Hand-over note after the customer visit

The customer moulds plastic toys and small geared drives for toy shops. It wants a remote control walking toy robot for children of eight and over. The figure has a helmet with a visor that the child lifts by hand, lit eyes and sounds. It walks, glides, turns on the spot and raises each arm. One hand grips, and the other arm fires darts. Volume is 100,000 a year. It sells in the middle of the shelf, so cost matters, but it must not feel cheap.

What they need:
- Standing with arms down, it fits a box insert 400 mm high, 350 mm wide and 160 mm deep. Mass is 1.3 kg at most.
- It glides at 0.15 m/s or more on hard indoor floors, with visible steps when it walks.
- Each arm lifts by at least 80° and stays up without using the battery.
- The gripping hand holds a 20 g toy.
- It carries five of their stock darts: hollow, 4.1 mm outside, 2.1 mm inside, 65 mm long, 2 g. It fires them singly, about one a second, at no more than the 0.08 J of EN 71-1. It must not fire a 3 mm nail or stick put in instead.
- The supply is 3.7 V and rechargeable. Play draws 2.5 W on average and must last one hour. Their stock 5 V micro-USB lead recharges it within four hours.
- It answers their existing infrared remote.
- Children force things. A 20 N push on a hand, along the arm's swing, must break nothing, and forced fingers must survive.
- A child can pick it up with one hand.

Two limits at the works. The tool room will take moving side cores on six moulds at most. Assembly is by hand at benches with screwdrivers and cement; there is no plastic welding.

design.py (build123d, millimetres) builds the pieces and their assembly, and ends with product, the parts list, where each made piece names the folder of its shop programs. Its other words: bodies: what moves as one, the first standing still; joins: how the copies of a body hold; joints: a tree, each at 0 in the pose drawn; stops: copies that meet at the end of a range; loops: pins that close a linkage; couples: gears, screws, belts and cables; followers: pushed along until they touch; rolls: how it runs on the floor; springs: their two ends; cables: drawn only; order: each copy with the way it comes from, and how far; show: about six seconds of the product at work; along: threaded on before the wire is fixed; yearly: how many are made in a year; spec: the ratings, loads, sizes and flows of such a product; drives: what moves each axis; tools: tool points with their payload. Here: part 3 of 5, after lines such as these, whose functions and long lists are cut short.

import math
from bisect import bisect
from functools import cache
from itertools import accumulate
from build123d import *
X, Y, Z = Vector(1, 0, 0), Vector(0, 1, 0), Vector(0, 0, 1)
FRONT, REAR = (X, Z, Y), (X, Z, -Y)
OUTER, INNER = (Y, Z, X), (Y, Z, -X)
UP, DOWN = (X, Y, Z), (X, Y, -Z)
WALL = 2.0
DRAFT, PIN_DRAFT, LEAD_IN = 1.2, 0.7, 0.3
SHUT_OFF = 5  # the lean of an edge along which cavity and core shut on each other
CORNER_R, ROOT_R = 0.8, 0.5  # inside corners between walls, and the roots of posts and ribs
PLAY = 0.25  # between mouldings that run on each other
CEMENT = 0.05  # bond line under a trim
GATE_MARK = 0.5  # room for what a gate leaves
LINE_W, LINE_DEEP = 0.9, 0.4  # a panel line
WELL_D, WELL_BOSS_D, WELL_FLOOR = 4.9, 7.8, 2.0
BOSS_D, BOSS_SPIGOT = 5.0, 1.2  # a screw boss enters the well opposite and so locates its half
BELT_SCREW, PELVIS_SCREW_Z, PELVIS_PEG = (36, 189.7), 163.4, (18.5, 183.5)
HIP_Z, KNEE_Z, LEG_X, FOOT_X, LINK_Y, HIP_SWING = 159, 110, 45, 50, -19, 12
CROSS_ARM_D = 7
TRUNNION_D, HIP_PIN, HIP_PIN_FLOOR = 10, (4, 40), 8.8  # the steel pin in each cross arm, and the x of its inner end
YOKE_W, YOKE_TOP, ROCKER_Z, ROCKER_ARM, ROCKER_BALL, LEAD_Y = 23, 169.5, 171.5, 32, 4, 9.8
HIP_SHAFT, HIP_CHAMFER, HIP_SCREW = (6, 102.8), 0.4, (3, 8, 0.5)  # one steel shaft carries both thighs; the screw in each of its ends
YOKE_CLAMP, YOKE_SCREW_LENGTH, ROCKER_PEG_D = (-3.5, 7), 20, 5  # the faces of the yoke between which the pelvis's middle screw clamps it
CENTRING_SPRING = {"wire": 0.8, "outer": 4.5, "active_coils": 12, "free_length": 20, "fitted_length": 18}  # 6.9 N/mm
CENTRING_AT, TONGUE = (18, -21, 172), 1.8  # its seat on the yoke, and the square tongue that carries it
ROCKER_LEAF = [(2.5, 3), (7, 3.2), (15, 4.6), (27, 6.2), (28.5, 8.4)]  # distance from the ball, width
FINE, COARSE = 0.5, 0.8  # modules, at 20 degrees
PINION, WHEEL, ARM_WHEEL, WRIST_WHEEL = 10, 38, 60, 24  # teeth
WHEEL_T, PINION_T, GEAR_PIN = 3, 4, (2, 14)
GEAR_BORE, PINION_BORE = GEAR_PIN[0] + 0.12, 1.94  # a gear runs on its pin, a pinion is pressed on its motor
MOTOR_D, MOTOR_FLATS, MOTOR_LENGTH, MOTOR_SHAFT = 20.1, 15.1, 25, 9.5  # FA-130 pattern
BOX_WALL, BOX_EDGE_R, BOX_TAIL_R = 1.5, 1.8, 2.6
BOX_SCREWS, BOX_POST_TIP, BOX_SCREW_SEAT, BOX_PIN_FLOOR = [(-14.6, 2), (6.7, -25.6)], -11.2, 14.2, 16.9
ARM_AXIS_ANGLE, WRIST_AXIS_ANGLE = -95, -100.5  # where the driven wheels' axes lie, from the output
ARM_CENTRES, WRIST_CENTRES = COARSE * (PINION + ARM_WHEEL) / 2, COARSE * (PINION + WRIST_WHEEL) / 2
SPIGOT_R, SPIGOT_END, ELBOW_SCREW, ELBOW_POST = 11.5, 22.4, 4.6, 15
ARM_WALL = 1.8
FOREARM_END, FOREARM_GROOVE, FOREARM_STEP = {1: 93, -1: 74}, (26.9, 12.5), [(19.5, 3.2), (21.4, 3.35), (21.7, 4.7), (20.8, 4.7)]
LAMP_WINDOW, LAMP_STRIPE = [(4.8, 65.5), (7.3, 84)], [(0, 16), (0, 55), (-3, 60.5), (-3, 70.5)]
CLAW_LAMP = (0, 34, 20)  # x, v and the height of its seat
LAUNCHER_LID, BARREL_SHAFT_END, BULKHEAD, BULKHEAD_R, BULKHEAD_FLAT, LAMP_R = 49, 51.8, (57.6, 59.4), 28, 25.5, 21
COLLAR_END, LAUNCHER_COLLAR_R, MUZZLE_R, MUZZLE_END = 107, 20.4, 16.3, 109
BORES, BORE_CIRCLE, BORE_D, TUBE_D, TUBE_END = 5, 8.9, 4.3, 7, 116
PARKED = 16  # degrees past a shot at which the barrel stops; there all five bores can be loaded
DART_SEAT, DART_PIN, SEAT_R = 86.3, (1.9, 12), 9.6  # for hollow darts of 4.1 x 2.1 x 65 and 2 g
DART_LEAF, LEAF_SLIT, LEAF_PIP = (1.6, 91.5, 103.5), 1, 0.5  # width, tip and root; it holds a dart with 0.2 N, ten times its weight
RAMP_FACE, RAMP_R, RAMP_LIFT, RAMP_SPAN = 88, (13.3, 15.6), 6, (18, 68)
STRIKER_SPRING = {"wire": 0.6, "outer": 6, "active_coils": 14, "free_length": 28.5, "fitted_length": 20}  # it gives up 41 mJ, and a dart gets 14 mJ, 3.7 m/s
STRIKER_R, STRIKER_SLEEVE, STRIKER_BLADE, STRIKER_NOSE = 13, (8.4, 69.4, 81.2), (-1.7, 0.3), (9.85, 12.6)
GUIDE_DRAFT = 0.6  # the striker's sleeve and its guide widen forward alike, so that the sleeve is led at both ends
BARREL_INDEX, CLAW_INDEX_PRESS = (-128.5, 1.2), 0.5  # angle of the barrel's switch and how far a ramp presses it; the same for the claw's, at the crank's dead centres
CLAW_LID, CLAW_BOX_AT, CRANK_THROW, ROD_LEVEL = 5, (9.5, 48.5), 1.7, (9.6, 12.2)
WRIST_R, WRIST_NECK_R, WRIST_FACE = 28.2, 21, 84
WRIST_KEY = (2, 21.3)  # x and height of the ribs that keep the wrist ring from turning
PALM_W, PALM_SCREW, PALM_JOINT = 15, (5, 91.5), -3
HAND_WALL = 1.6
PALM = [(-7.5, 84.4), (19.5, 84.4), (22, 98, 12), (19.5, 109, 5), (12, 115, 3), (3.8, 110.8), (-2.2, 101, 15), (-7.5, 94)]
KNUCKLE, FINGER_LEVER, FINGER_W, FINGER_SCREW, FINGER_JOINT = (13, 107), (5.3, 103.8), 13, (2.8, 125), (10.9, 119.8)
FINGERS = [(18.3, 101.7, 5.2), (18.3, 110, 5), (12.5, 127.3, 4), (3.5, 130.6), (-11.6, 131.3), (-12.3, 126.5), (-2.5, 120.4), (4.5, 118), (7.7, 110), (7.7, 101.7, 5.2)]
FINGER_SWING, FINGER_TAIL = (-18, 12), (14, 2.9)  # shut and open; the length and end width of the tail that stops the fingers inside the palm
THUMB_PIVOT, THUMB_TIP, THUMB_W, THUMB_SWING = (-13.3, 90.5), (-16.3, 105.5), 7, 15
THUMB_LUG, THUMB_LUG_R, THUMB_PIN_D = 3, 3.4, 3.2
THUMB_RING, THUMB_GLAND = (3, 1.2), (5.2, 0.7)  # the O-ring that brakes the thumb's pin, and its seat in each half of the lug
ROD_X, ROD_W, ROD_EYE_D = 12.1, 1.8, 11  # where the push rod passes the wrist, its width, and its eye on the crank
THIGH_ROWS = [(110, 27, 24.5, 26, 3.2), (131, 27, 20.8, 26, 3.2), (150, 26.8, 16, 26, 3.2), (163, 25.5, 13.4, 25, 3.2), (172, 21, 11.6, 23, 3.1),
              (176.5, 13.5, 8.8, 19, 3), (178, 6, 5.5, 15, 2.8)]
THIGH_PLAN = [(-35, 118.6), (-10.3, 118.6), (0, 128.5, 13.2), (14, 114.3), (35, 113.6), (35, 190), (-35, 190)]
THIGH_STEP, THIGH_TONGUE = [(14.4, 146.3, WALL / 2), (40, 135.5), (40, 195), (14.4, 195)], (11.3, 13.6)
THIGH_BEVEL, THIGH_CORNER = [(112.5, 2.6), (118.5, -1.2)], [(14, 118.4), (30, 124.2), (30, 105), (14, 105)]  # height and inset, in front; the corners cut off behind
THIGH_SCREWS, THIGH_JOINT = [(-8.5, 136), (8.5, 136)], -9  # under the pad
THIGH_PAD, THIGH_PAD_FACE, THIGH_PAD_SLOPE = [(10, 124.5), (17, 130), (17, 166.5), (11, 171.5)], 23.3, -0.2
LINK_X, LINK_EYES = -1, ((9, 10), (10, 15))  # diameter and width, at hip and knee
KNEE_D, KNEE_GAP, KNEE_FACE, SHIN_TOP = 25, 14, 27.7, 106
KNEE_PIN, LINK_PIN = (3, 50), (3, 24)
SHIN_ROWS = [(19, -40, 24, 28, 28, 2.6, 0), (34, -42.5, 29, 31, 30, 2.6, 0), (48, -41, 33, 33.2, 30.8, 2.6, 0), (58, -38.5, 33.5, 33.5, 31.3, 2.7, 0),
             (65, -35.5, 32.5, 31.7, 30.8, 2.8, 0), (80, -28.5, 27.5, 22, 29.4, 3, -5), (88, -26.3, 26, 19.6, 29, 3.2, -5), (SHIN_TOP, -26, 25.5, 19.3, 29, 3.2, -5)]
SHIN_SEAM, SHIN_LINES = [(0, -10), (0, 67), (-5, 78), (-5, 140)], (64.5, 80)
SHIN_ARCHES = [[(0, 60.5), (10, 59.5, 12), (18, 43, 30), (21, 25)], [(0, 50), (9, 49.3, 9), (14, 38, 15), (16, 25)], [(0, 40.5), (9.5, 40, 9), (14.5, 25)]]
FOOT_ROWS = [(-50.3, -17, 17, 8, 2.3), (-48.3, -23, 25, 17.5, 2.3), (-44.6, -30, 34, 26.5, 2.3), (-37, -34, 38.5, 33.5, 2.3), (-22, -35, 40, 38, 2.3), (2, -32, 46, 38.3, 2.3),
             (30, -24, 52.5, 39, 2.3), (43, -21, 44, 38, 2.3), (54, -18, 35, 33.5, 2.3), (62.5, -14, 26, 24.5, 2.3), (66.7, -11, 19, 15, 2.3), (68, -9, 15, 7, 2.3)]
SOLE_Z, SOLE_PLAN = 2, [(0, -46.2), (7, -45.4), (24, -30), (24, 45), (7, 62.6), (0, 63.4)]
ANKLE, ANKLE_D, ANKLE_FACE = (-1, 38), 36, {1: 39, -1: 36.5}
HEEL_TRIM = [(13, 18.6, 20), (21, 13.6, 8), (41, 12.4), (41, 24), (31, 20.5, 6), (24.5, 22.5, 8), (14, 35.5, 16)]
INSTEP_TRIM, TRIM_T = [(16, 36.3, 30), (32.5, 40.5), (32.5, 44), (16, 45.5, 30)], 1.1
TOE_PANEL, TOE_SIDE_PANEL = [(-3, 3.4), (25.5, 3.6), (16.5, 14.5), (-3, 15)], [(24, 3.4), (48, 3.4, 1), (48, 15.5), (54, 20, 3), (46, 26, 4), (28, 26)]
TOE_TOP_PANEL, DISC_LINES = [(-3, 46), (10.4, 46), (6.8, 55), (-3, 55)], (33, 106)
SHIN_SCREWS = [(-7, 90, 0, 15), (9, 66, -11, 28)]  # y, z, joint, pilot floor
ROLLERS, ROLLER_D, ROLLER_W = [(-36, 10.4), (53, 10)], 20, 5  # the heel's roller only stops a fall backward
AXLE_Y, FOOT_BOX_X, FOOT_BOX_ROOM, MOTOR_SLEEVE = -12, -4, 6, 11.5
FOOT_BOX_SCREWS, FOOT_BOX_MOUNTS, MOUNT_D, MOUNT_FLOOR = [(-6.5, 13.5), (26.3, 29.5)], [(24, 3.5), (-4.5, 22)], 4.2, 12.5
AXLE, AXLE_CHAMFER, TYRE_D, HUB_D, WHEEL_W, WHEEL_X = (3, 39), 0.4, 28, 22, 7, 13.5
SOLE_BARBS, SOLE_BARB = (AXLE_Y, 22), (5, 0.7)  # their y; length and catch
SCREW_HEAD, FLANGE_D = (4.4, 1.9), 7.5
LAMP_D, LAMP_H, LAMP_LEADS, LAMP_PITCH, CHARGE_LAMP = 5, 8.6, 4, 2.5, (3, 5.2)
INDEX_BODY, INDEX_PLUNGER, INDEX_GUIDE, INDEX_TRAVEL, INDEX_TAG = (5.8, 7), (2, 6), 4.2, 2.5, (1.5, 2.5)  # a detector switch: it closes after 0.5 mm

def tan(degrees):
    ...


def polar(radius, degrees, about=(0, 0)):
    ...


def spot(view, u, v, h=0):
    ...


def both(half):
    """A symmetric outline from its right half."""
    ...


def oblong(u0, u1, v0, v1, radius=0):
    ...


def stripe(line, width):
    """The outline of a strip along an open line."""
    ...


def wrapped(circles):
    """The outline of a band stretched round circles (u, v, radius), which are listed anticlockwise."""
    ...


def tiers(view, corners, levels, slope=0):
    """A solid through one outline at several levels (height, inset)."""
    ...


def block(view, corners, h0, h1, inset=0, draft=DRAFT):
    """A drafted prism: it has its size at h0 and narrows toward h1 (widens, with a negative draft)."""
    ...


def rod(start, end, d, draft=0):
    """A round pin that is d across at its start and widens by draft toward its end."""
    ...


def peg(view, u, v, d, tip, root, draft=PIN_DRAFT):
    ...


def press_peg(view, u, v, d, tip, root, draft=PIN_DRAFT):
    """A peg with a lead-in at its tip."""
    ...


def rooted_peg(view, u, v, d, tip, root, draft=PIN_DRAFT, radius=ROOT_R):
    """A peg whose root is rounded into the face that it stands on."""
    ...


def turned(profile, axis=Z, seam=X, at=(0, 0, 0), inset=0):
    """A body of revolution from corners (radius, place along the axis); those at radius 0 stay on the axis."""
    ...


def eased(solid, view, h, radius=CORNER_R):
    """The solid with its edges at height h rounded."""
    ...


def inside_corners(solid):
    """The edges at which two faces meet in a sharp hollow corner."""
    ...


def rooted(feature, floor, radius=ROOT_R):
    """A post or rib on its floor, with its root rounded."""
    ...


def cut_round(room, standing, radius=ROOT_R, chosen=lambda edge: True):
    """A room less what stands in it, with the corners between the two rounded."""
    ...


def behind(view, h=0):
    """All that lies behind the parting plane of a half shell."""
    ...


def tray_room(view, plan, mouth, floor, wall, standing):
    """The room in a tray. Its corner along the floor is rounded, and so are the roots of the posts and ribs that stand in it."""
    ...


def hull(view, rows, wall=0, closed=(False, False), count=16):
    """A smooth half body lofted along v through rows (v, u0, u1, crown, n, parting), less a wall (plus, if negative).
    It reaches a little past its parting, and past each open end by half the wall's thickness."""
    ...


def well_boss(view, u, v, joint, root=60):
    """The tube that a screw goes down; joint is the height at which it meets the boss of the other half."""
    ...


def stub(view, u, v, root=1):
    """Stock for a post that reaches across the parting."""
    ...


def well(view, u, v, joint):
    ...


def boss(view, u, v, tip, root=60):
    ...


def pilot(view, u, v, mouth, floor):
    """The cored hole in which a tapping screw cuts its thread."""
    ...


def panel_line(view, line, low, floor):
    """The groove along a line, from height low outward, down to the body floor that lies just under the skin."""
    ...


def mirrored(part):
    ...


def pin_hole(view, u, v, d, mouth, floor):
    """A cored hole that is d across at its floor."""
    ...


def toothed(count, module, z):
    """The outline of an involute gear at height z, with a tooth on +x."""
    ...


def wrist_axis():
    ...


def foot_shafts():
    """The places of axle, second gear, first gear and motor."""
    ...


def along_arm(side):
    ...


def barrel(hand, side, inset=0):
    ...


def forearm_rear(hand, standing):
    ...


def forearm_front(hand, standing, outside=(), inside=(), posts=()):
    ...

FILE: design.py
def claw_box():
    """Where the gearbox lies in the left forearm: its output points to the front."""
    return Plane((CLAW_BOX_AT[0], -CLAW_LID, -CLAW_BOX_AT[1]), x_dir=-Z, z_dir=-Y).location


def in_claw_box(x, y):
    """A place in the gearbox's plan, as the left forearm's x and v."""
    return CLAW_BOX_AT[0] + y, CLAW_BOX_AT[1] + x


def wrist_key(side):
    (x, height), end = WRIST_KEY, FOREARM_END[-1]
    return block(along_arm(side), oblong(x - 1.2, x + 1.2, end - 6, end - 1), height, 33, draft=-PIN_DRAFT)


def claw_index():
    """The face of the claw's index switch, as x, v and height. The push rod's eye holds it shut from one dead centre to the other."""
    x, v = in_claw_box(*wrist_axis())
    return x - ROD_EYE_D / 2 + CLAW_INDEX_PRESS - INDEX_PLUNGER[1], v, sum(ROD_LEVEL) / 2


def index_cradle(view):
    """A floor rib and two cheeks with lips behind the switch."""
    (face, v, h), half, back = claw_index(), INDEX_BODY[0] / 2 + CEMENT, claw_index()[0] - INDEX_BODY[1] - CEMENT
    cheek = [(face - 0.3, half + 0.2), (face - 0.3, half + 1.4), (back - 1.3, half + 1.4), (back - 1.3, half - 0.7), (back - 0.1, half - 0.7), (back - 0.1, half + 0.2)]
    cheeks = [block(view, [(x, v + way * u) for x, u in cheek], h - 1.5, 35, draft=-PIN_DRAFT) for way in (1, -1)]
    return [*cheeks, block(view, oblong(face - 4.3, face - 2.7, v - half - 0.7, v + half + 0.7), h + half, 35, draft=-PIN_DRAFT)]


def make_left_forearm_front():
    view, post_tip = along_arm(-1), CLAW_LID + BOX_POST_TIP
    posts, crank = [in_claw_box(*screw) for screw in BOX_SCREWS], in_claw_box(*wrist_axis())
    with BuildPart() as half:
        standing = [peg(view, 0, ELBOW_POST, WELL_BOSS_D, -15, 40), boss(view, *crank, ROD_LEVEL[1] + 0.55), *(peg(view, *post, BOSS_D - 0.1, post_tip, 40) for post in posts)]
        add(forearm_front(-1, [*standing, *index_cradle(view), wrist_key(-1), peg(view, *CLAW_LAMP[:2], LAMP_D + 2.6, CLAW_LAMP[2], 40)], posts=[(0, ELBOW_POST), *posts]))
        add(pin_hole(view, *CLAW_LAMP[:2], LAMP_D + 0.05, CLAW_LAMP[2], CLAW_LAMP[2] + 9.3), mode=Mode.SUBTRACT)
        add([pilot(view, *post, post_tip, post_tip + 20) for post in posts], mode=Mode.SUBTRACT)
        add([peg(view, 0, ELBOW_POST, 4.4, 23, -16), peg(view, *crank, GEAR_PIN[0] + 0.03, 0, CLAW_LID + GEAR_PIN[1] - 1.2, 0)], mode=Mode.SUBTRACT)
        add(block(view, stripe(LAMP_STRIPE, 1.2), 23.5, 35, draft=0).cut(barrel(-1, -1, 2.2)), mode=Mode.SUBTRACT)
        (x, v), *rest = LAMP_STRIPE  # the window's groove runs on at its upper end, to take the mark of the window's gate
        add(block(view, stripe([(x, v - GATE_MARK), *rest], 2.4), 20, 35, -0.1, 0).cut(barrel(-1, -1, 0.75)), mode=Mode.SUBTRACT)
    return half.part


def make_left_forearm_rear():
    view = along_arm(1)
    with BuildPart() as half:
        add(forearm_rear(-1, [peg(view, 0, ELBOW_POST, WELL_BOSS_D + 2.8, 12, 40), wrist_key(1)]))
        add(peg(view, 0, ELBOW_POST, WELL_BOSS_D + 0.05, 23, 11), mode=Mode.SUBTRACT)  # socket of the post through the upper arm
    return half.part


def make_left_lamp_window():
    with BuildPart() as window:
        add(block(along_arm(-1), stripe(LAMP_STRIPE, 2.4), 20, 35, draft=0) & barrel(-1, -1, -0.4))
        add(barrel(-1, -1, 0.75 - CEMENT), mode=Mode.SUBTRACT)
    return window.part


# ======== Dart launcher. Here z runs down the forearm from the elbow, and the striker lies on +x


def launcher_box():
    return Pos(*polar(-WRIST_CENTRES, WRIST_AXIS_ANGLE), LAUNCHER_LID)


def barrel_index():
    """The face of the barrel's index switch. Its plunger rides up each ramp, and drops off just before the barrel is parked."""
    angle, press = BARREL_INDEX
    return *polar(sum(RAMP_R) / 2, angle), RAMP_FACE - RAMP_LIFT + press - INDEX_PLUNGER[1]


def square(x, y, side, radius=0):
    return oblong(x - side / 2, x + side / 2, y - side / 2, y + side / 2, radius)


def make_launcher_bulkhead():
    """It carries the gearbox behind, and the barrel's bearing, the striker's guide, the index switch and the lamp in front."""
    (back, front), (*index, face) = BULKHEAD, barrel_index()
    posts = [tuple((launcher_box() * Pos(*screw)).position)[:2] for screw in BOX_SCREWS]
    guide, holder, seat = square(STRIKER_R, 0, STRIKER_SLEEVE[0] + 0.2, 0.6), square(*index, INDEX_BODY[0] + 2 * CEMENT), face - INDEX_BODY[1] - CEMENT
    relief = oblong(STRIKER_R - STRIKER_SLEEVE[0] / 2 - 0.6, STRIKER_R, -1.6, 1.6)  # it clears the mark of the striker's gate
    with BuildPart() as bulkhead:
        add(peg(UP, 0, 0, 2 * BULKHEAD_R, back, front, 0))
        add([rooted_peg(UP, 0, 0, 9, front + 5, front), rooted_peg(UP, -LAMP_R, 0, LAMP_D + 2.6, front + 2, front, radius=0.4)])
        plate = peg(UP, 0, 0, 2 * BULKHEAD_R - 2, back + 0.5, front, 0)
        add(rooted(block(UP, guide, RAMP_FACE - RAMP_LIFT - 0.7, front - 0.5, -1.4, -PIN_DRAFT), plate))
        add(rooted(block(UP, square(*index, INDEX_BODY[0] + 2 * CEMENT, 0.1), face - 1, front - 0.5, -1.2, -PIN_DRAFT), plate))
        add(block(UP, relief, RAMP_FACE - RAMP_LIFT - 0.7, front - 0.5, -1.3, -PIN_DRAFT))
        add([rooted_peg(UP, *post, BOSS_D, LAUNCHER_LID + BOX_POST_TIP, back) for post in posts])
        add([pilot(UP, *post, LAUNCHER_LID + BOX_POST_TIP, back - 0.3) for post in posts], mode=Mode.SUBTRACT)
        add([peg(UP, 0, 0, 5.85, back - 1, front + 6), block(UP, guide, front, RAMP_FACE, 0, -GUIDE_DRAFT), peg(UP, -LAMP_R, 0, LAMP_D + 0.1, back - 1, front + 3, 0)], mode=Mode.SUBTRACT)
        add(block(UP, relief, front, RAMP_FACE, 0, -GUIDE_DRAFT), mode=Mode.SUBTRACT)
        add([block(UP, holder, seat, face, 0, -PIN_DRAFT), block(UP, holder, seat + 0.1, back - 1, 0.6, -PIN_DRAFT)], mode=Mode.SUBTRACT)
        add(press_peg(UP, STRIKER_R, 0, 3.6, front + 3, front))  # it centres the spring
        add([block(UP, oblong(-15, 15, way * BULKHEAD_FLAT, way * 30), back - 1, front + 1, draft=0) for way in (1, -1)], mode=Mode.SUBTRACT)
    return bulkhead.part


def round_barrel(shape):
    """A shape that belongs to the bore on +x, once for each bore of the parked barrel."""
    return [shape.rotate(Axis.Z, PARKED + 360 * k / BORES) for k in range(BORES)]


def flatted(z0, z1, grow=0):
    """The end of the barrel's shaft, with two flats."""
    return peg(UP, 0, 0, 5.4 + 2 * grow, z0, z1, 0) & block(UP, oblong(-5, 5, -2.05 - grow, 2.05 + grow), z0, z1, draft=0)

def make_ramp_wheel():
    """Each ramp pushes the striker back and drops it when a bore stands in front of it. Behind each bore a dart stops on a seat, over a pin.
    The pin keeps nails and sticks out of the striker's reach: that hits only the outer rim of a hollow dart."""
    (inner, outer), (start, end), (pin_d, pin_length) = RAMP_R, RAMP_SPAN, DART_PIN
    lean = lambda lift: (lift - RAMP_LIFT / 2) * tan(PIN_DRAFT)
    face = lambda angle, lift: Wire.make_polygon([(*polar(r + way * lean(h), -angle), RAMP_FACE - h) for r, way, h in ((inner, 1, -0.5), (outer, -1, -0.5), (outer, -1, lift), (inner, 1, lift))])
    ramp = Solid.make_loft([face(start - 2 + (end - start + 2) * k / 4, RAMP_LIFT * (k / 4 * 1.04 - 0.04)) for k in range(5)])
    arm = block(UP, oblong(3, SEAT_R + 1, -3.6, 3.6), RAMP_FACE, DART_SEAT - 1.5, draft=0) & peg(UP, 0, 0, 2 * SEAT_R, DART_SEAT - 2, RAMP_FACE + 1, 0)
    striker_way = behind(UP, RAMP_FACE).cut(peg(UP, 0, 0, 2 * SEAT_R, DART_SEAT - 1, RAMP_FACE + 1, 0))
    centre_pin = peg(UP, BORE_CIRCLE, 0, pin_d, DART_SEAT, DART_SEAT + pin_length, -1).cut(striker_way)  # ahead of the striker it is round, and leaves 1.3 mm to the bore's wall
    seat = arm.cut(peg(UP, BORE_CIRCLE, 0, BORE_D + 0.2, DART_SEAT, RAMP_FACE + 1, 0)).fuse(centre_pin)
    with BuildPart() as wheel:
        add(peg(UP, 0, 0, 2 * outer + 0.6, RAMP_FACE, RAMP_FACE + 3, 0))
        add(round_barrel(peg(UP, BORE_CIRCLE, 0, TUBE_D - 0.5, RAMP_FACE - 1, RAMP_FACE + 4, 0)), mode=Mode.SUBTRACT)
        add([*round_barrel(ramp), *round_barrel(seat)])
        add([peg(UP, 0, 0, 7, BULKHEAD[1] + 5.15, RAMP_FACE + 0.5), peg(UP, 0, 0, 5.6, BULKHEAD[0] - 0.15, BULKHEAD[1] + 6), flatted(BARREL_SHAFT_END, BULKHEAD[0])])
        add([pilot(UP, 0, 0, BARREL_SHAFT_END, BULKHEAD[1] + 4), peg(UP, 0, 0, 3.4, BULKHEAD[1] + 7, RAMP_FACE + 4), peg(UP, 0, 0, 8, RAMP_FACE - 1.5, RAMP_FACE + 4)], mode=Mode.SUBTRACT)
    return wheel.part


def make_barrel_gear():
    face = BULKHEAD[0] - 0.15
    with BuildPart() as gear:
        extrude(toothed(WRIST_WHEEL, COARSE, BARREL_SHAFT_END), face - BARREL_SHAFT_END, Z)
        add(turned([(4.3, face + 1), (7, face + 1), (6.8, BARREL_SHAFT_END + 2.3), (4.5, BARREL_SHAFT_END + 2.3)]), mode=Mode.SUBTRACT)
        add(flatted(LAUNCHER_LID, BULKHEAD[1], 0.05), mode=Mode.SUBTRACT)
    return gear.part


def dart_bore(end):
    """The bore on +x from the pip of its leaf to the muzzle."""
    (width, tip, _), wall = DART_LEAF, BORE_CIRCLE - BORE_D / 2
    pip = block(FRONT, [(wall - 1, tip), (wall + LEAF_PIP, tip), (wall + LEAF_PIP - 0.02, tip + 0.6), (wall - 0.1, tip + 2.6), (wall - 1, tip + 2.6)], -width / 2 - 0.3, width / 2 + 0.3, draft=0)
    return peg(UP, BORE_CIRCLE, 0, BORE_D, tip, end, 0.55).cut(pip)


def make_barrel():
    """Its flange lies behind the muzzle ring, which keeps the tubes in the ramp wheel. A leaf in each tube's wall holds the dart on its seat."""
    web, r, flange, (width, tip, root) = MUZZLE_END - 2.5, MUZZLE_R - 3, COLLAR_END - 4.8, DART_LEAF
    half, across = width / 2, width / 2 + LEAF_SLIT
    slits = [(-across - 0.15, RAMP_FACE - 1), (across + 0.15, RAMP_FACE - 1), (across, root), (half + 0.13, root), (half, tip), (-half, tip), (-half - 0.13, root), (-across, root)]
    with BuildPart() as cluster:
        add(turned([(0, web), (r - 1.7, web), (r - 1.6, flange), (r + 1.6, flange), (r + 1.6, flange + 1.2), (r + 0.05, flange + 1.2, ROOT_R), (r - 0.05, web + 2), (0, web + 2)]))
        add([*round_barrel(press_peg(UP, BORE_CIRCLE, 0, TUBE_D - 0.45, RAMP_FACE, web + 0.5)), *round_barrel(peg(UP, BORE_CIRCLE, 0, TUBE_D - 0.2, TUBE_END, web + 1.5))])
        fillet([edge for edge in inside_corners(cluster.part) if abs(edge.center().Z - web - 1) < 1.01], 0.7)
        add([*round_barrel(dart_bore(TUBE_END + 1)), *round_barrel(peg(UP, BORE_CIRCLE, 0, BORE_D, tip, RAMP_FACE - 1))], mode=Mode.SUBTRACT)
        add(round_barrel(block(OUTER, slits, BORE_CIRCLE - TUBE_D / 2 - 0.3, BORE_CIRCLE - 0.8, draft=0)), mode=Mode.SUBTRACT)
    return cluster.part


def make_launcher_collar():
    r, lip = LAUNCHER_COLLAR_R, FOREARM_END[1] - ARM_WALL - 0.65
    with BuildPart() as collar:
        add(turned([(r - 1.7, lip - 1.6), (r + 1.3, lip - 1.6), (r + 1.3, lip), (r, lip), (r - 0.3, COLLAR_END - 6, 12), (r - 2.2, COLLAR_END, 1.2), (MUZZLE_R + 0.05, COLLAR_END),
                    (MUZZLE_R + 0.05, COLLAR_END - 1.8), (r - 3.3, COLLAR_END - 1.8), (r - 2, COLLAR_END - 6.3, 10)]))
    return collar.part


def make_muzzle_ring():
    r, seat = MUZZLE_R, COLLAR_END - 1.8
    with BuildPart() as ring:
        add(turned([(r - 2.75, seat - 1.2), (r + 0.7, seat - 1.2), (r + 0.7, seat), (r, seat), (r - 0.05, MUZZLE_END, 1), (r - 2.65, MUZZLE_END, 0.5)]))
        add(block(UP, oblong(-r - 2, GATE_MARK - r - 0.7, -6, 6), seat - 2, seat + 0.5, draft=0), mode=Mode.SUBTRACT)  # a flat for its gate
    return ring.part


def make_striker():
    """A square sleeve over the spring. Its nose hits the dart; its toe rides on the ramps by a sharp edge, and so drops off them at once."""
    (side, low, top), (trailing, leading), (inner, outer) = STRIKER_SLEEVE, STRIKER_BLADE, STRIKER_NOSE
    toe = [(trailing - 0.08, top), (leading + 0.08, top), (leading, RAMP_FACE), (leading - 0.3, RAMP_FACE), (trailing, RAMP_FACE - (leading - 0.3 - trailing) * tan(35))]
    with BuildPart() as striker:
        add(block(UP, square(STRIKER_R, 0, side, 0.8), low, top, draft=-GUIDE_DRAFT))
        add(peg(UP, STRIKER_R, 0, STRIKER_SPRING["outer"] + 0.3, BULKHEAD[1] + STRIKER_SPRING["fitted_length"], low - 1, 0.55), mode=Mode.SUBTRACT)
        add(block(UP, oblong(inner, outer, trailing, leading), RAMP_FACE - 0.2, top, draft=-PIN_DRAFT))
        add(block(OUTER, toe, outer - 0.5, RAMP_R[1], draft=0) & block(UP, oblong(inner, RAMP_R[1] - 0.3, -3, 3), RAMP_FACE, top, draft=-PIN_DRAFT))
    return striker.part


# ======== Claw, in the left forearm's frame


def make_crank_wheel():
    low, top = 0.3, ROD_LEVEL[1] + 0.3 - CLAW_LID
    with BuildPart() as wheel:
        extrude(toothed(WRIST_WHEEL, COARSE, low), 4, Z)
        add(peg(UP, 0, CRANK_THROW, 7.6, low + 4, top, 0))
        add(turned([(3.2, 0), (7, 0), (6.8, low + 2), (3.4, low + 2)]), mode=Mode.SUBTRACT)
        Hole(GEAR_BORE / 2)
    return wheel.part


def crank_pin():
    x, y = wrist_axis()
    return in_claw_box(x, y + CRANK_THROW)


def make_push_rod():
    """Its bow gives way when the fingers meet something hard: over the whole stroke it pushes 4.4 N and bears 33 MPa."""
    view, (low, high) = along_arm(-1), ROD_LEVEL
    with BuildPart() as link:
        add(block(view, stripe([crank_pin(), (0, 60), (ROD_X, 74), (ROD_X, 94.5), FINGER_LEVER], ROD_W), low, high, draft=0))
        add([peg(view, *crank_pin(), ROD_EYE_D, low, high, 0), peg(view, *FINGER_LEVER, 5, low, high, 0)])
        add([peg(view, *crank_pin(), 7.6 + 0.2, 0, 20, 0), peg(view, *FINGER_LEVER, 2.8, 0, 20, 0)], mode=Mode.SUBTRACT)
    return link.part


def wrist_half(side):
    """Half of the ring: its lip lies behind the forearm's end wall, and its lugs carry palm and thumb."""
    view, end, neck = along_arm(side), FOREARM_END[-1], WRIST_NECK_R
    lip = end - ARM_WALL - 0.75
    ends = lambda wall: block(view, oblong(-40, 40, lip - 1.9 - 2 * wall, WRIST_FACE), -2, 32, wall, 0.8)
    outside = turned([(0, lip - 3), (neck + 1.6, lip - 3), (neck + 1.6, lip - 0.2), (neck, lip), (neck, end + 0.1), (WRIST_R - 2.5, end + 0.6, 1.5), (WRIST_R + 0.6, end + 5.3, 3.5),
                      (WRIST_R - 2, WRIST_FACE + 0.3, 2.5), (0, WRIST_FACE + 0.3)], -Z, Y * -side)
    inside = turned([(0, lip - 5), (neck - 1.2, lip - 5), (neck - 1.2, end + 1.7), (WRIST_R - 3.6, end + 2.3), (WRIST_R - 1.5, end + 5.4, 2), (WRIST_R - 3.6, WRIST_FACE - 0.8),
                     (0, WRIST_FACE - 0.8)], -Z, Y * -side)
    groove = turned([(WRIST_R - 0.8, end + 5.3), (WRIST_R + 1, end + 3.8), (WRIST_R + 1, end + 6.8)], -Z, Y * -side)
    half = (outside.cut(groove) & ends(0)).cut((inside & ends(ARM_WALL)).fuse(behind(view)))
    for (x, v), root, reach, corner, thick, bore in ((PALM_SCREW, 5.6, 5.6, 5.6, 1.5, WELL_BOSS_D + 0.3), (THUMB_PIVOT, 5.2, THUMB_LUG_R, 0, THUMB_LUG, THUMB_PIN_D + 0.15)):
        lug = block(view, [(x - root, WRIST_FACE - 1), (x + root, WRIST_FACE - 1), (x + reach, v + reach, corner), (x - reach, v + reach, corner)], 0, thick, draft=0)
        half = half.fuse(lug.cut(peg(view, x, v, bore, -1, 4, 0)))
    notch = block(view, oblong(WRIST_KEY[0] - 1.4, WRIST_KEY[0] + 1.4, lip - 4, lip + 0.1), WRIST_KEY[1] - 0.3, 30, draft=-PIN_DRAFT)
    return half.cut(peg(view, *THUMB_PIVOT, *THUMB_GLAND, -1, 0), notch)


def make_wrist_ring_front():
    with BuildPart() as half:
        add(wrist_half(-1))
        add(block(along_arm(-1), oblong(ROD_X - 3.1, ROD_X + 3.1, WRIST_FACE - 4, WRIST_FACE + 0.02), ROD_LEVEL[1] + 0.4, -1, draft=-SHUT_OFF), mode=Mode.SUBTRACT)  # for the push rod
    return half.part


def make_wrist_ring_rear():
    with BuildPart() as half:
        add(wrist_half(1))
    return half.part


def hand_half(side, plan, width, standing, steps=(), room=None):
    """A shallow tray with a bevelled edge."""
    view = along_arm(side)
    solid = tiers(view, plan, [(0, 0), *steps, (width - 0.8, 0.2 + (steps[-1][1] if steps else 0)), (width, 0.8 + (steps[-1][1] if steps else 0))])
    return solid.cut(room or block(view, plan, -1, width - HAND_WALL, HAND_WALL, PIN_DRAFT).cut(*standing)), view


def knuckle(view, at, d, face):
    """A round boss with a ring cut in it."""
    r = d / 2
    return turned([(0, face - 1), (r, face - 1), (r - 0.1, face + 0.9, 0.5), (0.62 * r, face + 0.9), (0.58 * r, face + 0.3), (0.45 * r, face + 0.3), (0.4 * r, face + 1, 0.4), (0, face + 1)], view[2], X, spot(view, *at))


def palm_half(side, standing):
    plan = [(u, v, max([*radius, HAND_WALL + 1.2])) for u, v, *radius in PALM]
    half, view = hand_half(side, PALM, PALM_W, [], room=tray_room(along_arm(side), plan, -1, PALM_W - HAND_WALL, HAND_WALL, [standing]))
    ways = [block(view, [(-1, 107), (7, 102), (25, 102), (25, 120), (-1, 120)], FINGER_W + 0.3, -1, draft=-DRAFT), block(view, oblong(-0.7, 10.7, 80, 87), 1.55, -1, draft=0)]
    if side < 0:
        ways.append(block(view, oblong(ROD_X - 3.1, ROD_X + 3.1, 80, 87), ROD_LEVEL[1] + 0.4, -1, draft=-DRAFT))
    line = block(view, stripe([(3, 85), (5, 97) if side < 0 else (13, 90), (10.5, 102)], 1), PALM_W - 0.4, 20, draft=0)
    return half.cut(*ways, line).fuse(knuckle(view, KNUCKLE, 11, PALM_W), rooted_peg(view, *KNUCKLE, 3.8, FINGER_W - 2.6, PALM_W - HAND_WALL, 0, 0.3))


def make_palm_front():
    view = along_arm(-1)
    with BuildPart() as half:
        add(palm_half(-1, boss(view, *PALM_SCREW, -PALM_JOINT)))
        add(pilot(view, *PALM_SCREW, -PALM_JOINT, PALM_W - 1.5), mode=Mode.SUBTRACT)
    return half.part


def make_palm_rear():
    view = along_arm(1)
    with BuildPart() as half:
        add(palm_half(1, well_boss(view, *PALM_SCREW, PALM_JOINT)))
        add(well_boss(view, *PALM_SCREW, PALM_JOINT, 1))
        add(well(view, *PALM_SCREW, PALM_JOINT), mode=Mode.SUBTRACT)
    return half.part


def fingers_half(side, *standing):
    """Two of the four fingers; the outer one is a step slimmer."""
    half, view = hand_half(side, FINGERS, FINGER_W, standing, [(FINGER_W / 2, 0.1), (FINGER_W / 2 + 0.3, 0.45)])
    joints = [block(view, stripe(line, 1), FINGER_W - 0.4, 20, draft=0) for line in ([(6, 114), (18, 116.5)], [(-4.5, 118), (-4.5, 131)])]
    return half.cut(*joints, peg(view, *KNUCKLE, 4.05, 5, 20, 0)).fuse(knuckle(view, FINGER_JOINT, 6.6, FINGER_W))


def make_fingers_front():
    view, level = along_arm(-1), ROD_LEVEL[0] - PLAY
    with BuildPart() as half:
        add(fingers_half(-1, boss(view, *FINGER_SCREW, 0)))
        lever = block(view, wrapped([(*FINGER_LEVER, 2.1), (*KNUCKLE, 2.4)]), 0, level)
        add([lever.cut(block(view, FINGERS, 0, FINGER_W, 0.9, 0)), peg(view, *FINGER_LEVER, 2.55, ROD_LEVEL[1] + 0.6, level - 1)])
        add(peg(view, *FINGER_SCREW, BOSS_D, -BOSS_SPIGOT, 0.5, 0))
        add(pilot(view, *FINGER_SCREW, -BOSS_SPIGOT, FINGER_W - 1.5), mode=Mode.SUBTRACT)
    return half.part


def make_fingers_rear():
    """Fingers that are forced open stop with their tail on the palm's screw well, and so spare the push rod."""
    view, (x, v), (length, width) = along_arm(1), FINGER_SCREW, FINGER_TAIL
    end_x, end_v = polar(length, -90, KNUCKLE)
    tail = block(view, wrapped([(end_x, end_v, width / 2), (*KNUCKLE, 1.8)]), 0, FINGER_W - 1, draft=PIN_DRAFT)
    relief = block((-Z, Y, X), [(end_v - 3, -1), (end_v + 10, -1), (end_v + 4, 2), (end_v - 3, 2)], end_x - 3, end_x + 3, draft=0)  # it passes over the wrist ring's lug
    with BuildPart() as half:
        add(fingers_half(1, well_boss(view, x, v, BOSS_SPIGOT), block(view, oblong(x - 3.5, x + 3.5, v - 9, v + 8), 0, 20, draft=-PIN_DRAFT)))
        add(tail.cut(relief, block(view, FINGERS, -1, FINGER_W, 0.9, 0)))
        add(well(view, *FINGER_SCREW, BOSS_SPIGOT), mode=Mode.SUBTRACT)
    return half.part


def thumb_half(side, standing):
    """An O-ring in the wrist ring's lug grips the thumb's pin, so that it stays where it is put. The lug's corners end its swing."""
    (x, v), tip = THUMB_PIVOT, [polar(8.2, angle, THUMB_TIP) for angle in (-25, 32, 88, 146, 205)]
    plan = [(x - 4.6, v - 4.9, 4.4), (x + 4.9, v - 4.9, 4.4), (x + 3.4, v + 8), *tip, (x - 6.4, v + 7.4)]
    view, stop = along_arm(side), v + sum(polar(THUMB_LUG_R, THUMB_SWING))
    half, _ = hand_half(side, plan, THUMB_W, [standing, block(view, oblong(x - 8, x + 8, v - 7, stop + 1.4), 0, 9, draft=-DRAFT)])
    line = block(view, stripe([polar(9, 205, THUMB_TIP), polar(6.5, 270, THUMB_TIP), polar(9, -25, THUMB_TIP)], LINE_W), THUMB_W - LINE_DEEP, 20, draft=0)
    return half.cut(line, block(view, oblong(x - 8, x + 8, v - 7, stop), THUMB_LUG, -1, draft=0))


def make_thumb_front():
    view = along_arm(-1)
    with BuildPart() as half:
        add(thumb_half(-1, boss(view, *THUMB_TIP, 0)))
        add([knuckle(view, THUMB_PIVOT, 6.6, THUMB_W), peg(view, *THUMB_TIP, BOSS_D, -BOSS_SPIGOT, 0.5, 0), press_peg(view, *THUMB_PIVOT, THUMB_PIN_D, -THUMB_LUG - 2, THUMB_LUG + 1, 0)])
        add(pilot(view, *THUMB_TIP, -BOSS_SPIGOT, THUMB_W - 1.3), mode=Mode.SUBTRACT)
    return half.part


def make_thumb_rear():
    view = along_arm(1)
    with BuildPart() as half:
        add(thumb_half(1, well_boss(view, *THUMB_TIP, BOSS_SPIGOT)))
        add([*well(view, *THUMB_TIP, BOSS_SPIGOT), peg(view, *THUMB_PIVOT, THUMB_PIN_D + 0.1, 0, THUMB_LUG + 2.4, 0)], mode=Mode.SUBTRACT)
    return half.part


# ======== Hips and legs. The right leg is drawn; side 1 is its outer half


def sideways(side):
    return OUTER if side > 0 else INNER


def link_face():
    """Where a cross arm ends at the link's eye."""
    return LEG_X + LINK_X - LINK_EYES[0][1] / 2 - 0.2


def yoke_cores(way):
    """The shaft's bore in one trunnion and the pin's hole in one cross arm; side cores form them."""
    view = Y, Z, X * way
    shaft = peg(view, 0, 0, HIP_SHAFT[0] - 0.05, YOKE_W - 3, LEG_X, 0).fuse(peg(view, 0, 0, HIP_SHAFT[0] - 0.05, LEG_X - 0.6, LEG_X, 35))
    return [shaft, peg(view, LINK_Y, 0, HIP_PIN[0] + 0.06, HIP_PIN_FLOOR - 0.1, link_face() + 0.3, 0)]


def tongue_window(x):
    """The way by which the core reaches the underside of a spring's tongue."""
    _, y, z = CENTRING_AT
    return block(UP, oblong(x - 1.3, x + 1.3, y - 0.3, y + 9.5), z - HIP_Z - TONGUE / 2, YOKE_TOP - HIP_Z - 2, draft=-DRAFT)


def make_hip_yoke():
    """A ribbed channel in the pelvis. The hip shaft is pressed through its two trunnions, and a cross arm holds each link's pin. Origin: on the hips' axis."""
    (rear, front), (spring_x, spring_y, spring_z) = YOKE_CLAMP, CENTRING_AT
    plan, top, r, end = oblong(-YOKE_W, YOKE_W, LINK_Y - 5, front, 3), YOKE_TOP - HIP_Z, TRUNNION_D / 2, LEG_X - 0.2
    screw, level = PELVIS_SCREW_Z - HIP_Z, spring_z - HIP_Z
    webs = [block(UP, oblong(way * (HIP_PIN_FLOOR - 1.3), way * (HIP_PIN_FLOOR + 2.1), LINK_Y - 6, LINK_Y + 4.5), -6, top, draft=-PIN_DRAFT) for way in (1, -1)]
    webs += [block(UP, oblong(way * 1.5, way * 3.7, rear + 0.05, front), HIP_SHAFT[0] / 2 + 0.1, top, draft=-0.5) for way in (1, -1)]  # the pelvis's bosses clamp these two
    with BuildPart() as yoke:
        add(tiers(UP, plan, [(-4, 0.1), (0, 0), (top, 0.2)]))
        add([block(UP, oblong(-half, half, y - 2.2, y), top - 0.5, top + 6, draft=0.6) for half, y in ((YOKE_W - 2.4, spring_y), (12, -7.4))])
        for way in (1, -1):
            add([turned([(0, 21), (r, 21), (r, end - 0.6), (r - 0.6, end), (0, end)], X * way, Y), rod((way * 21, LINK_Y, 0), (way * link_face(), LINK_Y, 0), CROSS_ARM_D)])
            add(block(UP, oblong(way * 22, way * 27.3, -1.2, 1.2), 3, 8))  # it centres the yoke between the pelvis's walls
        add(block(UP, plan, top - 2, -6, 2.4, -DRAFT).cut(*webs), mode=Mode.SUBTRACT)
        add(block(REAR, [(-5.7, -6), (5.7, -6), (4.4, screw + 4.5, 4.4), (-4.4, screw + 4.5, 4.4)], -rear + 0.1, 30, draft=0), mode=Mode.SUBTRACT)  # for the screw's well
        add(block(UP, oblong(-1.45, 1.45, rear, front + 1), screw + 1.5, -6, draft=-SHUT_OFF), mode=Mode.SUBTRACT)  # for the screw
        for x in (spring_x, -spring_x):  # a tongue carries each centring spring
            add(tongue_window(x), mode=Mode.SUBTRACT)
            add(block(UP, [(x + u, spring_y + v) for u, v in both([(TONGUE / 2, -1), (TONGUE / 2, 8), (0.3, 9)])], level - TONGUE / 2, level + TONGUE / 2, draft=0))
        add([*yoke_cores(1), *yoke_cores(-1)], mode=Mode.SUBTRACT)
        add(press_peg(UP, 0, 0, ROCKER_PEG_D - 0.1, top + 4.5, top - 0.5))
        add(peg(UP, 0, 0, 2, top + 0.5, top + 5), mode=Mode.SUBTRACT)
    return yoke.part


def make_hip_shaft():
    with BuildPart() as shaft:
        add(pin(*HIP_SHAFT, HIP_CHAMFER))
        for end, way in ((0, 1), (HIP_SHAFT[1], -1)):
            add([peg(UP, 0, 0, d, end, end + way * (HIP_SCREW[1] + more), 0) for d, more in ((HIP_SCREW[0], 1), (HIP_SCREW[0] - HIP_SCREW[2], 3))], mode=Mode.SUBTRACT)
    return shaft.part


def make_hip_rocker():
    """A ball at each end lies in a slot of a thigh: as one leg goes forward, the other goes back.
    Its arms are tapered leaves: if both legs are forced the same way, they bend as far as the hips' stops (31 N, 38 MPa).
    Two springs centre it. At full stride they give 140 N mm at the hips, twice what the robot's weight asks; 0.7 N at each foot overcomes the rest."""
    x, seat = CENTRING_AT[0], CENTRING_AT[1] + CENTRING_SPRING["fitted_length"]
    room = CENTRING_SPRING["outer"] / 2 + 0.3
    fork = [(-room - 1, -1), (-room - 1, seat - 1.5), (-room, seat - 1.5), (-room, seat), (room, seat), (room, seat - 1.5), (room + 1, seat - 1.5), (room + 1, -1)]
    half, ball, lever = 1.8, ROCKER_BALL / 2, sorted(both([(ROCKER_ARM - along, width / 2) for along, width in ROCKER_LEAF]))
    with BuildPart() as rocker:
        add(tiers(UP, [(x, way * y) for way in (-1, 1) for x, y in lever[::-way]], [(-half, 0.05), (0, 0), (half, 0.05)]))
        for way in (1, -1):
            add(turned([(0, ROCKER_ARM - 4), (1.4, ROCKER_ARM - 4), (1.4, ROCKER_ARM - 1.6), (ball + 0.2, ROCKER_ARM, ball), (1, ROCKER_ARM + ball), (0, ROCKER_ARM + ball)], X * way, Z))
            add(block(UP, [(way * x + u, y) for u, y in fork], -half, half + 1, draft=0.5))
        Hole((ROCKER_PEG_D + PLAY) / 2)
    return rocker.part


@cache
def thigh_hull(side, wall=0):
    return hull(sideways(side), [(z, -deep, deep, outer if side > 0 else inner, n) for z, deep, outer, inner, n in THIGH_ROWS], wall, (False, True), 20)


def thigh_form(side, wall=0):
    view, (radius, width) = sideways(side), THIGH_TONGUE
    form = thigh_hull(side, wall)
    if side < 0 and wall:
        form = cut_round(form, block((-X, Z, Y), [corner[:2] for corner in THIGH_STEP], -40, 40, -wall, 0), WALL / 2)
    elif side < 0:
        form = form.cut(block((-X, Z, Y), THIGH_STEP, -40, 40, draft=0))
    form = (form & block(view, THIGH_PLAN, -3, 30, wall, 0.8)).solid()
    if wall:  # the corner over the knee, in front
        form = form.fillet(CORNER_R, form.edges().sort_by_distance(spot(view, THIGH_ROWS[0][1] - 2 * wall, THIGH_PLAN[3][1] + wall, width))[:1])
    form = form.cut(block((X * side, Z, Y), THIGH_CORNER, -40, 0, -wall, 0))
    if not wall:
        _, deep, outer, inner, n = THIGH_ROWS[0]
        bevel = hull(view, [(z, inset - deep, deep - inset, (outer - 0.9 if side > 0 else inner) - inset, n) for z, inset in THIGH_BEVEL], count=3)
        form = form.cut(block(view, oblong(12, 40, THIGH_BEVEL[0][0] + 0.3, THIGH_BEVEL[1][0] - 1), -0.7, 35, draft=0).cut(bevel))
    tongue = block(view, [(-radius, 128), (-radius, KNEE_Z - radius, radius), (radius, KNEE_Z - radius, radius), (radius, 128)], -2, width - wall, wall, 0.8)
    return form.fuse(eased(tongue, view, width - wall, WALL / 2) if wall else tongue)


def thigh_half(side, standing, stubs=()):
    """A hollow half with the windows for the link, and the bush for the knee's pin."""
    view = sideways(side)
    (top_d, top_w), (_, low_w) = LINK_EYES
    sweep = -LINK_Y * math.sin(math.radians(HIP_SWING))
    windows = [block(view, oblong(-35, LINK_Y + 5.6, HIP_Z - sweep - top_d / 2 - 0.4, HIP_Z + sweep + top_d / 2 + 0.4), top_w / 2 + side * LINK_X + 0.5, -2, draft=-SHUT_OFF),
               block(view, oblong(-35, LINK_Y + 6, KNEE_Z, 123.3), low_w / 2 + side * LINK_X + 0.6, -2, draft=-SHUT_OFF),
               peg(view, 0, KNEE_Z - THIGH_TONGUE[0], 9, 3, -2, DRAFT)]  # the motor's lead is laid in here
    hollow = thigh_form(side, WALL).fuse(behind(view), *windows).cut(rooted_peg(view, 0, KNEE_Z, 6.4, 0, THIGH_TONGUE[1] - WALL), *standing)
    form = thigh_form(side).fuse(*stubs) if stubs else thigh_form(side)
    return form.cut(hollow, peg(view, 0, KNEE_Z, KNEE_PIN[0] + 0.2, THIGH_TONGUE[1] + 1, -1))


@cache
def make_right_thigh_outer():
    pin_stop = block(OUTER, oblong(LINK_Y - 1, LINK_Y + 1, HIP_Z - 5.5, HIP_Z + 5.5), HIP_PIN_FLOOR + HIP_PIN[1] + 0.6 - LEG_X, 30, draft=-PIN_DRAFT)
    with BuildPart() as half:
        add(thigh_half(1, [*(well_boss(OUTER, *screw, THIGH_JOINT) for screw in THIGH_SCREWS), peg(OUTER, 0, HIP_Z, FLANGE_D + 3.4, 0, 30), pin_stop],
                       [stub(OUTER, *screw) for screw in THIGH_SCREWS]))
        add([hole for screw in THIGH_SCREWS for hole in well(OUTER, *screw, THIGH_JOINT)], mode=Mode.SUBTRACT)
        add([peg(OUTER, 0, HIP_Z, FLANGE_D + 0.6, HIP_SHAFT[1] / 2 - LEG_X - 0.2, 30), peg(OUTER, 0, HIP_Z, HIP_SHAFT[0] + 0.2, 7, -1)], mode=Mode.SUBTRACT)
    return half.part


@cache
def make_right_thigh_inner():
    reach = CROSS_ARM_D / 2 - LINK_Y * math.sin(math.radians(HIP_SWING))
    with BuildPart() as half:
        add(thigh_half(-1, [*(boss(INNER, *screw, -THIGH_JOINT) for screw in THIGH_SCREWS), rooted_peg(INNER, 0, HIP_Z, TRUNNION_D + 3.4, 5, THIGH_STEP[0][0] - WALL)]))
        add([pilot(INNER, *screw, -THIGH_JOINT, 23) for screw in THIGH_SCREWS], mode=Mode.SUBTRACT)
        add(peg(INNER, 0, HIP_Z, TRUNNION_D + 0.2, 4, 20), mode=Mode.SUBTRACT)
        add(block(INNER, oblong(-35, LINK_Y + 4.6, HIP_Z - reach, HIP_Z + reach), 4, 20, draft=-PIN_DRAFT), mode=Mode.SUBTRACT)  # its edges stop the swing
        add(block(INNER, oblong(-2.15, 2.15, ROCKER_Z - 2.5, ROCKER_Z + 2.6, 0.8), 11.5, 16, draft=0), mode=Mode.SUBTRACT)
        add(block(INNER, oblong(LEAD_Y - 2.5, LEAD_Y + 2.5, HIP_Z - 4.5, HIP_Z + 4.5, 1), 11.5, 16, draft=0), mode=Mode.SUBTRACT)  # the motor's lead and its plug pass here
    return half.part


def make_left_thigh_outer():
    return mirrored(make_right_thigh_outer())


def make_left_thigh_inner():
    return mirrored(make_right_thigh_inner())


def make_thigh_pad():
    """It is cemented on last, and hides the screws of thigh and hip."""
    face = THIGH_PAD_FACE - THIGH_PAD_SLOPE * (THIGH_PAD[0][1] + THIGH_PAD[-1][1]) / 2
    with BuildPart() as pad:
        add(tiers(OUTER, both(THIGH_PAD), [(face - 13, -0.3), (face - 3, 0.2), (face, 3)], THIGH_PAD_SLOPE))
        room = tiers(OUTER, both(THIGH_PAD), [(face - 14, 1.5), (face - 3.8, 2), (face - 1.8, 3.8)], THIGH_PAD_SLOPE)
        add(room.fillet(WALL / 2, room.edges() - room.faces().sort_by(Axis.X)[0].edges()), mode=Mode.SUBTRACT)
        add(thigh_hull(1, -CEMENT), mode=Mode.SUBTRACT)
    return pad.part


def make_leg_link():
    """The rear bar of the leg's parallelogram. Origin: in its lower eye."""
    (top_d, top_w), (low_d, low_w), length = *LINK_EYES, HIP_Z - KNEE_Z
    bar = lambda plan, width: tiers(OUTER, plan, [(-width / 2, 0.12), (0, 0), (width / 2, 0.12)])
    with BuildPart() as link:
        add([bar(oblong(-top_d / 2, top_d / 2, length - top_d / 2, length + top_d / 2, top_d / 2), top_w), bar(oblong(-2, 1.6, 3, length - 3), top_w - 1)])
        add(bar([(-low_d / 2, -low_d / 2, low_d / 2), (low_d / 2, -low_d / 2, low_d / 2), (low_d / 2, 3, 3), (1.7, 7), (-1.5, 12.5), (-low_d / 2, 12.5, 1)], low_w))
        for way in (1, -1):
            add([peg(OUTER, 0, length, HIP_PIN[0] + 0.2, 0, way * 9), peg(OUTER, 0, 0, LINK_PIN[0] + 0.2, 0, way * 9), peg(OUTER, -1.8, 6.2, 2.4, way, way * 9)], mode=Mode.SUBTRACT)
    return link.part


@cache
def shin_hull(side, wall=0):
    return hull(sideways(side), [(z, y0, y1, outer if side > 0 else inner, n, side * seam) for z, y0, y1, outer, inner, n, seam in SHIN_ROWS], wall)


@cache
def foot_hull(wall=0):
    """The inner side of the foot."""
    return hull((Z, Y, -X), [(*row, -0.4) for row in FOOT_ROWS], wall, (True, True), 26)


@cache
def foot_form(wall=0):
    """With the raised panels of the toe cap."""
    foot = foot_hull(wall) & block(INNER, oblong(-70, 80, SOLE_Z, 70), -3, 45, wall, 0.8)
    if wall:
        return foot
    panels = [block((-X, Z, Y), TOE_PANEL, 55, 72, draft=0), block(INNER, TOE_SIDE_PANEL, 25, 45, draft=-DRAFT), block((-X, Y, Z), TOE_TOP_PANEL, 25, 50, draft=0)]
    return foot.fuse(*(foot_hull(-0.7) & panel for panel in panels))


def disc(view, at, d, low, face, bevel, wall=0):
    return turned([(0, low - wall), (d / 2 + 0.3 - wall, low - wall), (d / 2 - wall, face - bevel - wall / 2), (d / 2 - bevel - wall / 2, face - wall), (0, face - wall)], view[2], -Z, spot(view, *at))


def boot_form(side, wall=0):
    view, seam = sideways(side), side * (LEG_X - FOOT_X)
    foot = mirrored(foot_form(wall)) if side > 0 else foot_form(wall)
    back = block(view, oblong(-29.5, -20 + 2.5 * wall, 93.5, KNEE_Z + 2 + 4 * wall), seam - 2, seam + 13.5 - wall, 0.8 * wall, SHUT_OFF if wall else DRAFT)
    back = back.cut(block((Y, X * side, Z), [(-31, seam + 9.5), (-25, seam + 15.5), (-31, seam + 15.5)], 90, 125, -wall, 0))
    return shin_hull(side, wall).fuse(foot, back, disc(view, ANKLE, ANKLE_D, 22, ANKLE_FACE[side], 3.5, wall), disc(view, (0, KNEE_Z), KNEE_D, seam + KNEE_GAP, seam + KNEE_FACE, 2.6, wall))


def boot_relief(side):
    """Arches over the heel, the lip under the knee, and the block on the instep."""
    view = sideways(side)
    raised = [shin_hull(side, -0.55 * (k + 1)) & block((X * side, Z, -Y), [(-3, arch[0][1] + 0.3), *arch[1:], (-3, arch[-1][1])], 25, 50, draft=0) for k, arch in enumerate(SHIN_ARCHES)]
    raised.append(shin_hull(side, -1.1) & block(view, [(11, 99), (32, 98.5), (32, 100), (25, SHIN_TOP - 0.6), (11, SHIN_TOP - 0.8)], -8, 35, draft=0.8))
    raised.append(tiers(view, [(28, 46), (36, 46), (36, 57, 1), (32.5, 60.5), (28, 60.5)], [(-2, 0), (10, 0.3), (11.3, 1.4)]))
    return raised

def boot_half(side, standing, stubs=()):
    """A half of shin and foot, open under the sole and over the knee."""
    view, seam = sideways(side), side * (LEG_X - FOOT_X)
    far = block((X * side, Z, Y), [*((side * x, z) for x, z in SHIN_SEAM), (-60, 140), (-60, -10)], -80, 90, draft=0)
    mounts = [press_peg(view, AXLE_Y + y, TYRE_D / 2 + z, MOUNT_D, MOUNT_FLOOR + 0.1, 45) for y, z in FOOT_BOX_MOUNTS]
    (y, z), motor_end = foot_shafts()[3], FOOT_BOX_X + FOOT_BOX_ROOM + BOX_WALL + MOTOR_LENGTH + 0.3
    mounts += [block(view, oblong(AXLE_Y + y + way * 6, AXLE_Y + y + way * 9.5, TYRE_D / 2 + z - 0.7, TYRE_D / 2 + z + 0.7), motor_end, 45, draft=-PIN_DRAFT)
               for way in (1, -1)]  # these ribs keep the motor in its sleeve, on whichever side it lies
    for y, z in ROLLERS:  # these keep a roller in the middle until the sole is in
        ribs = [(0, ROLLER_W / 2 + 0.4)] if side < 0 else [(0, 7.6), (4.6, ROLLER_W / 2 + 0.4)]
        mounts += [block(view, oblong(y - 0.6, y + 0.6, z + low, z + 7), tip, 45, draft=-PIN_DRAFT) for low, tip in ribs]
    under_knee = block(view, oblong(-KNEE_D / 2, KNEE_D / 2, SHIN_TOP + 0.3, SHIN_TOP + 0.7), seam + KNEE_FACE - 5, seam + KNEE_GAP - 1, draft=-SHUT_OFF)
    hollow = boot_form(side, WALL).fuse(far, under_knee, block(UP, both(SOLE_PLAN), 0, SOLE_Z + 3.5, draft=0)).cut(peg(view, 0, KNEE_Z, 6.4, seam + KNEE_GAP, 40), *mounts, *standing)
    lines = [block(view, stripe([(-50, z - 1), (-12, z + 2), (12, z + 2), (50, z - 3)], 0.9), -8, 40, draft=0).cut(shin_hull(side, 0.4)) for z in SHIN_LINES]
    discs = [(ANKLE, ANKLE_D, ANKLE_FACE[side], 3.5), ((0, KNEE_Z), KNEE_D, seam + KNEE_FACE, 2.6)]
    lines += [panel_line(view, [(at[0] - d / 2, z), (at[0] + d / 2, z)], face - bevel, disc(view, at, d, face - 6, face, bevel, LINE_DEEP)) for (at, d, face, bevel), z in zip(discs, DISC_LINES)]
    beside_link = seam + side * LINK_X + LINK_EYES[1][1] / 2 + 0.3
    lug = block(view, [(-26.5, SHIN_TOP + 0.8), (LINK_Y + 4, SHIN_TOP + 0.8, 2), (LINK_Y + 4, KNEE_Z + 3.8, 3.5), (LINK_Y - 3, KNEE_Z + 3.8), (LINK_Y - 5, KNEE_Z + 1.6), (-26.5, KNEE_Z + 1.6)],
                seam + 11, seam + 13.9, draft=0)
    form = boot_form(side).fuse(*boot_relief(side)).cut(*lines)
    half = (form.fuse(*stubs) if stubs else form).cut(hollow).fuse(lug, peg(view, LINK_Y, KNEE_Z, 6, beside_link, seam + 12))
    return half.cut(pin_hole(view, 0, KNEE_Z, KNEE_PIN[0] + 0.02, seam + KNEE_GAP, seam + KNEE_PIN[1] / 2 + 0.2),
                    pin_hole(view, LINK_Y, KNEE_Z, LINK_PIN[0] + 0.02, beside_link, seam + LINK_PIN[1] / 2 + 0.2))


def boot_screws():
    """y, z, joint and pilot floor; the rollers run on the wells of the lower two."""
    return [*SHIN_SCREWS, *((y, z, -6, 26) for y, z in ROLLERS)]


@cache
def make_right_boot_outer():
    with BuildPart() as half:
        add(boot_half(1, [boss(OUTER, y, z, -joint) for y, z, joint, _ in boot_screws()]))
        add([pilot(OUTER, y, z, -joint, floor) for y, z, joint, floor in boot_screws()], mode=Mode.SUBTRACT)
    return half.part


@cache
def make_right_boot_inner():
    with BuildPart() as half:
        add(boot_half(-1, [well_boss(INNER, *screw[:3]) for screw in boot_screws()], [stub(INNER, y, z, 7) for y, z, _, _ in boot_screws()]))
        add([hole for screw in boot_screws() for hole in well(INNER, *screw[:3])], mode=Mode.SUBTRACT)
    return half.part


def make_left_boot_outer():
    return mirrored(make_right_boot_outer())


def make_left_boot_inner():
    return mirrored(make_right_boot_inner())


def foot_trim(region):
    """One side of a skin on the foot, within a region. The boot's seam runs on over it."""
    seam = block(INNER, oblong(-70, 80, 0, 70), -1, LINE_W / 2, draft=0).cut(foot_hull(LINE_DEEP - TRIM_T))
    return (foot_hull(-TRIM_T) & region).cut(foot_hull(), behind(INNER)).cut(seam)


def make_heel_trim():
    with BuildPart() as trim:
        add(foot_trim(block(REAR, both(HEEL_TRIM), 27, 55, draft=0)))
        add(mirrored(shin_hull(1, -1.8)), mode=Mode.SUBTRACT)
        mirror(about=Plane.YZ)
    return trim.part


def make_instep_trim():
    with BuildPart() as trim:
        add(foot_trim(block(UP, both(INSTEP_TRIM), 15, 60, draft=0)))
        mirror(about=Plane.YZ)
    return trim.part


def make_sole():
    """It is pressed in from below until its saddles bear under the rollers' axles. Four barbs on springy strips then lie on the boot's bottom."""
    low, top, side = SOLE_Z + 0.7, SOLE_Z + 2.4, ROLLER_W / 2 + 0.3
    edge, (length, catch) = SOLE_PLAN[2][0], SOLE_BARB
    barb = [(edge - 1.5, top), (edge + catch, top), (edge + catch, top + 0.4), (edge - 0.3, top + 2.4), (edge - 1.4, top + 2.4)]
    with BuildPart() as sole:
        add(block(UP, both(SOLE_PLAN), low, top, 0.1, 0))
        for way in (1, -1):
            add([block((X * way, Z, Y), barb, y - length / 2, y + length / 2, draft=0) for y in SOLE_BARBS])
            add(block(UP, oblong(way * (edge - 3.2), way * (edge - 1.7), SOLE_BARBS[1] - 12, SOLE_BARBS[1] + 12, 0.6), 0, 10, draft=0), mode=Mode.SUBTRACT)
        for y, z in ROLLERS:
            add(block(UP, oblong(-side - 1.5, side + 1.5, y - 6, y + 6), z - 2.6, top - 0.5, draft=-DRAFT))
            add([rod((-6, y, z), (6, y, z), WELL_BOSS_D + 0.45), block(UP, oblong(-side, side, y - 9.5 - 5 * (y < 0), y + 9.5 + 5 * (y > 0)), 0, z, draft=-PIN_DRAFT)], mode=Mode.SUBTRACT)
        add(block(UP, oblong(1.7 - edge, edge - 1.7, AXLE_Y - 11.7, AXLE_Y + 11.7, 1), 0, 10, draft=0), mode=Mode.SUBTRACT)
        add(block(UP, oblong(FOOT_BOX_X - 8, FOOT_BOX_X + 8, AXLE_Y, AXLE_Y + 20, 1), 0, 10, draft=0), mode=Mode.SUBTRACT)
    return sole.part
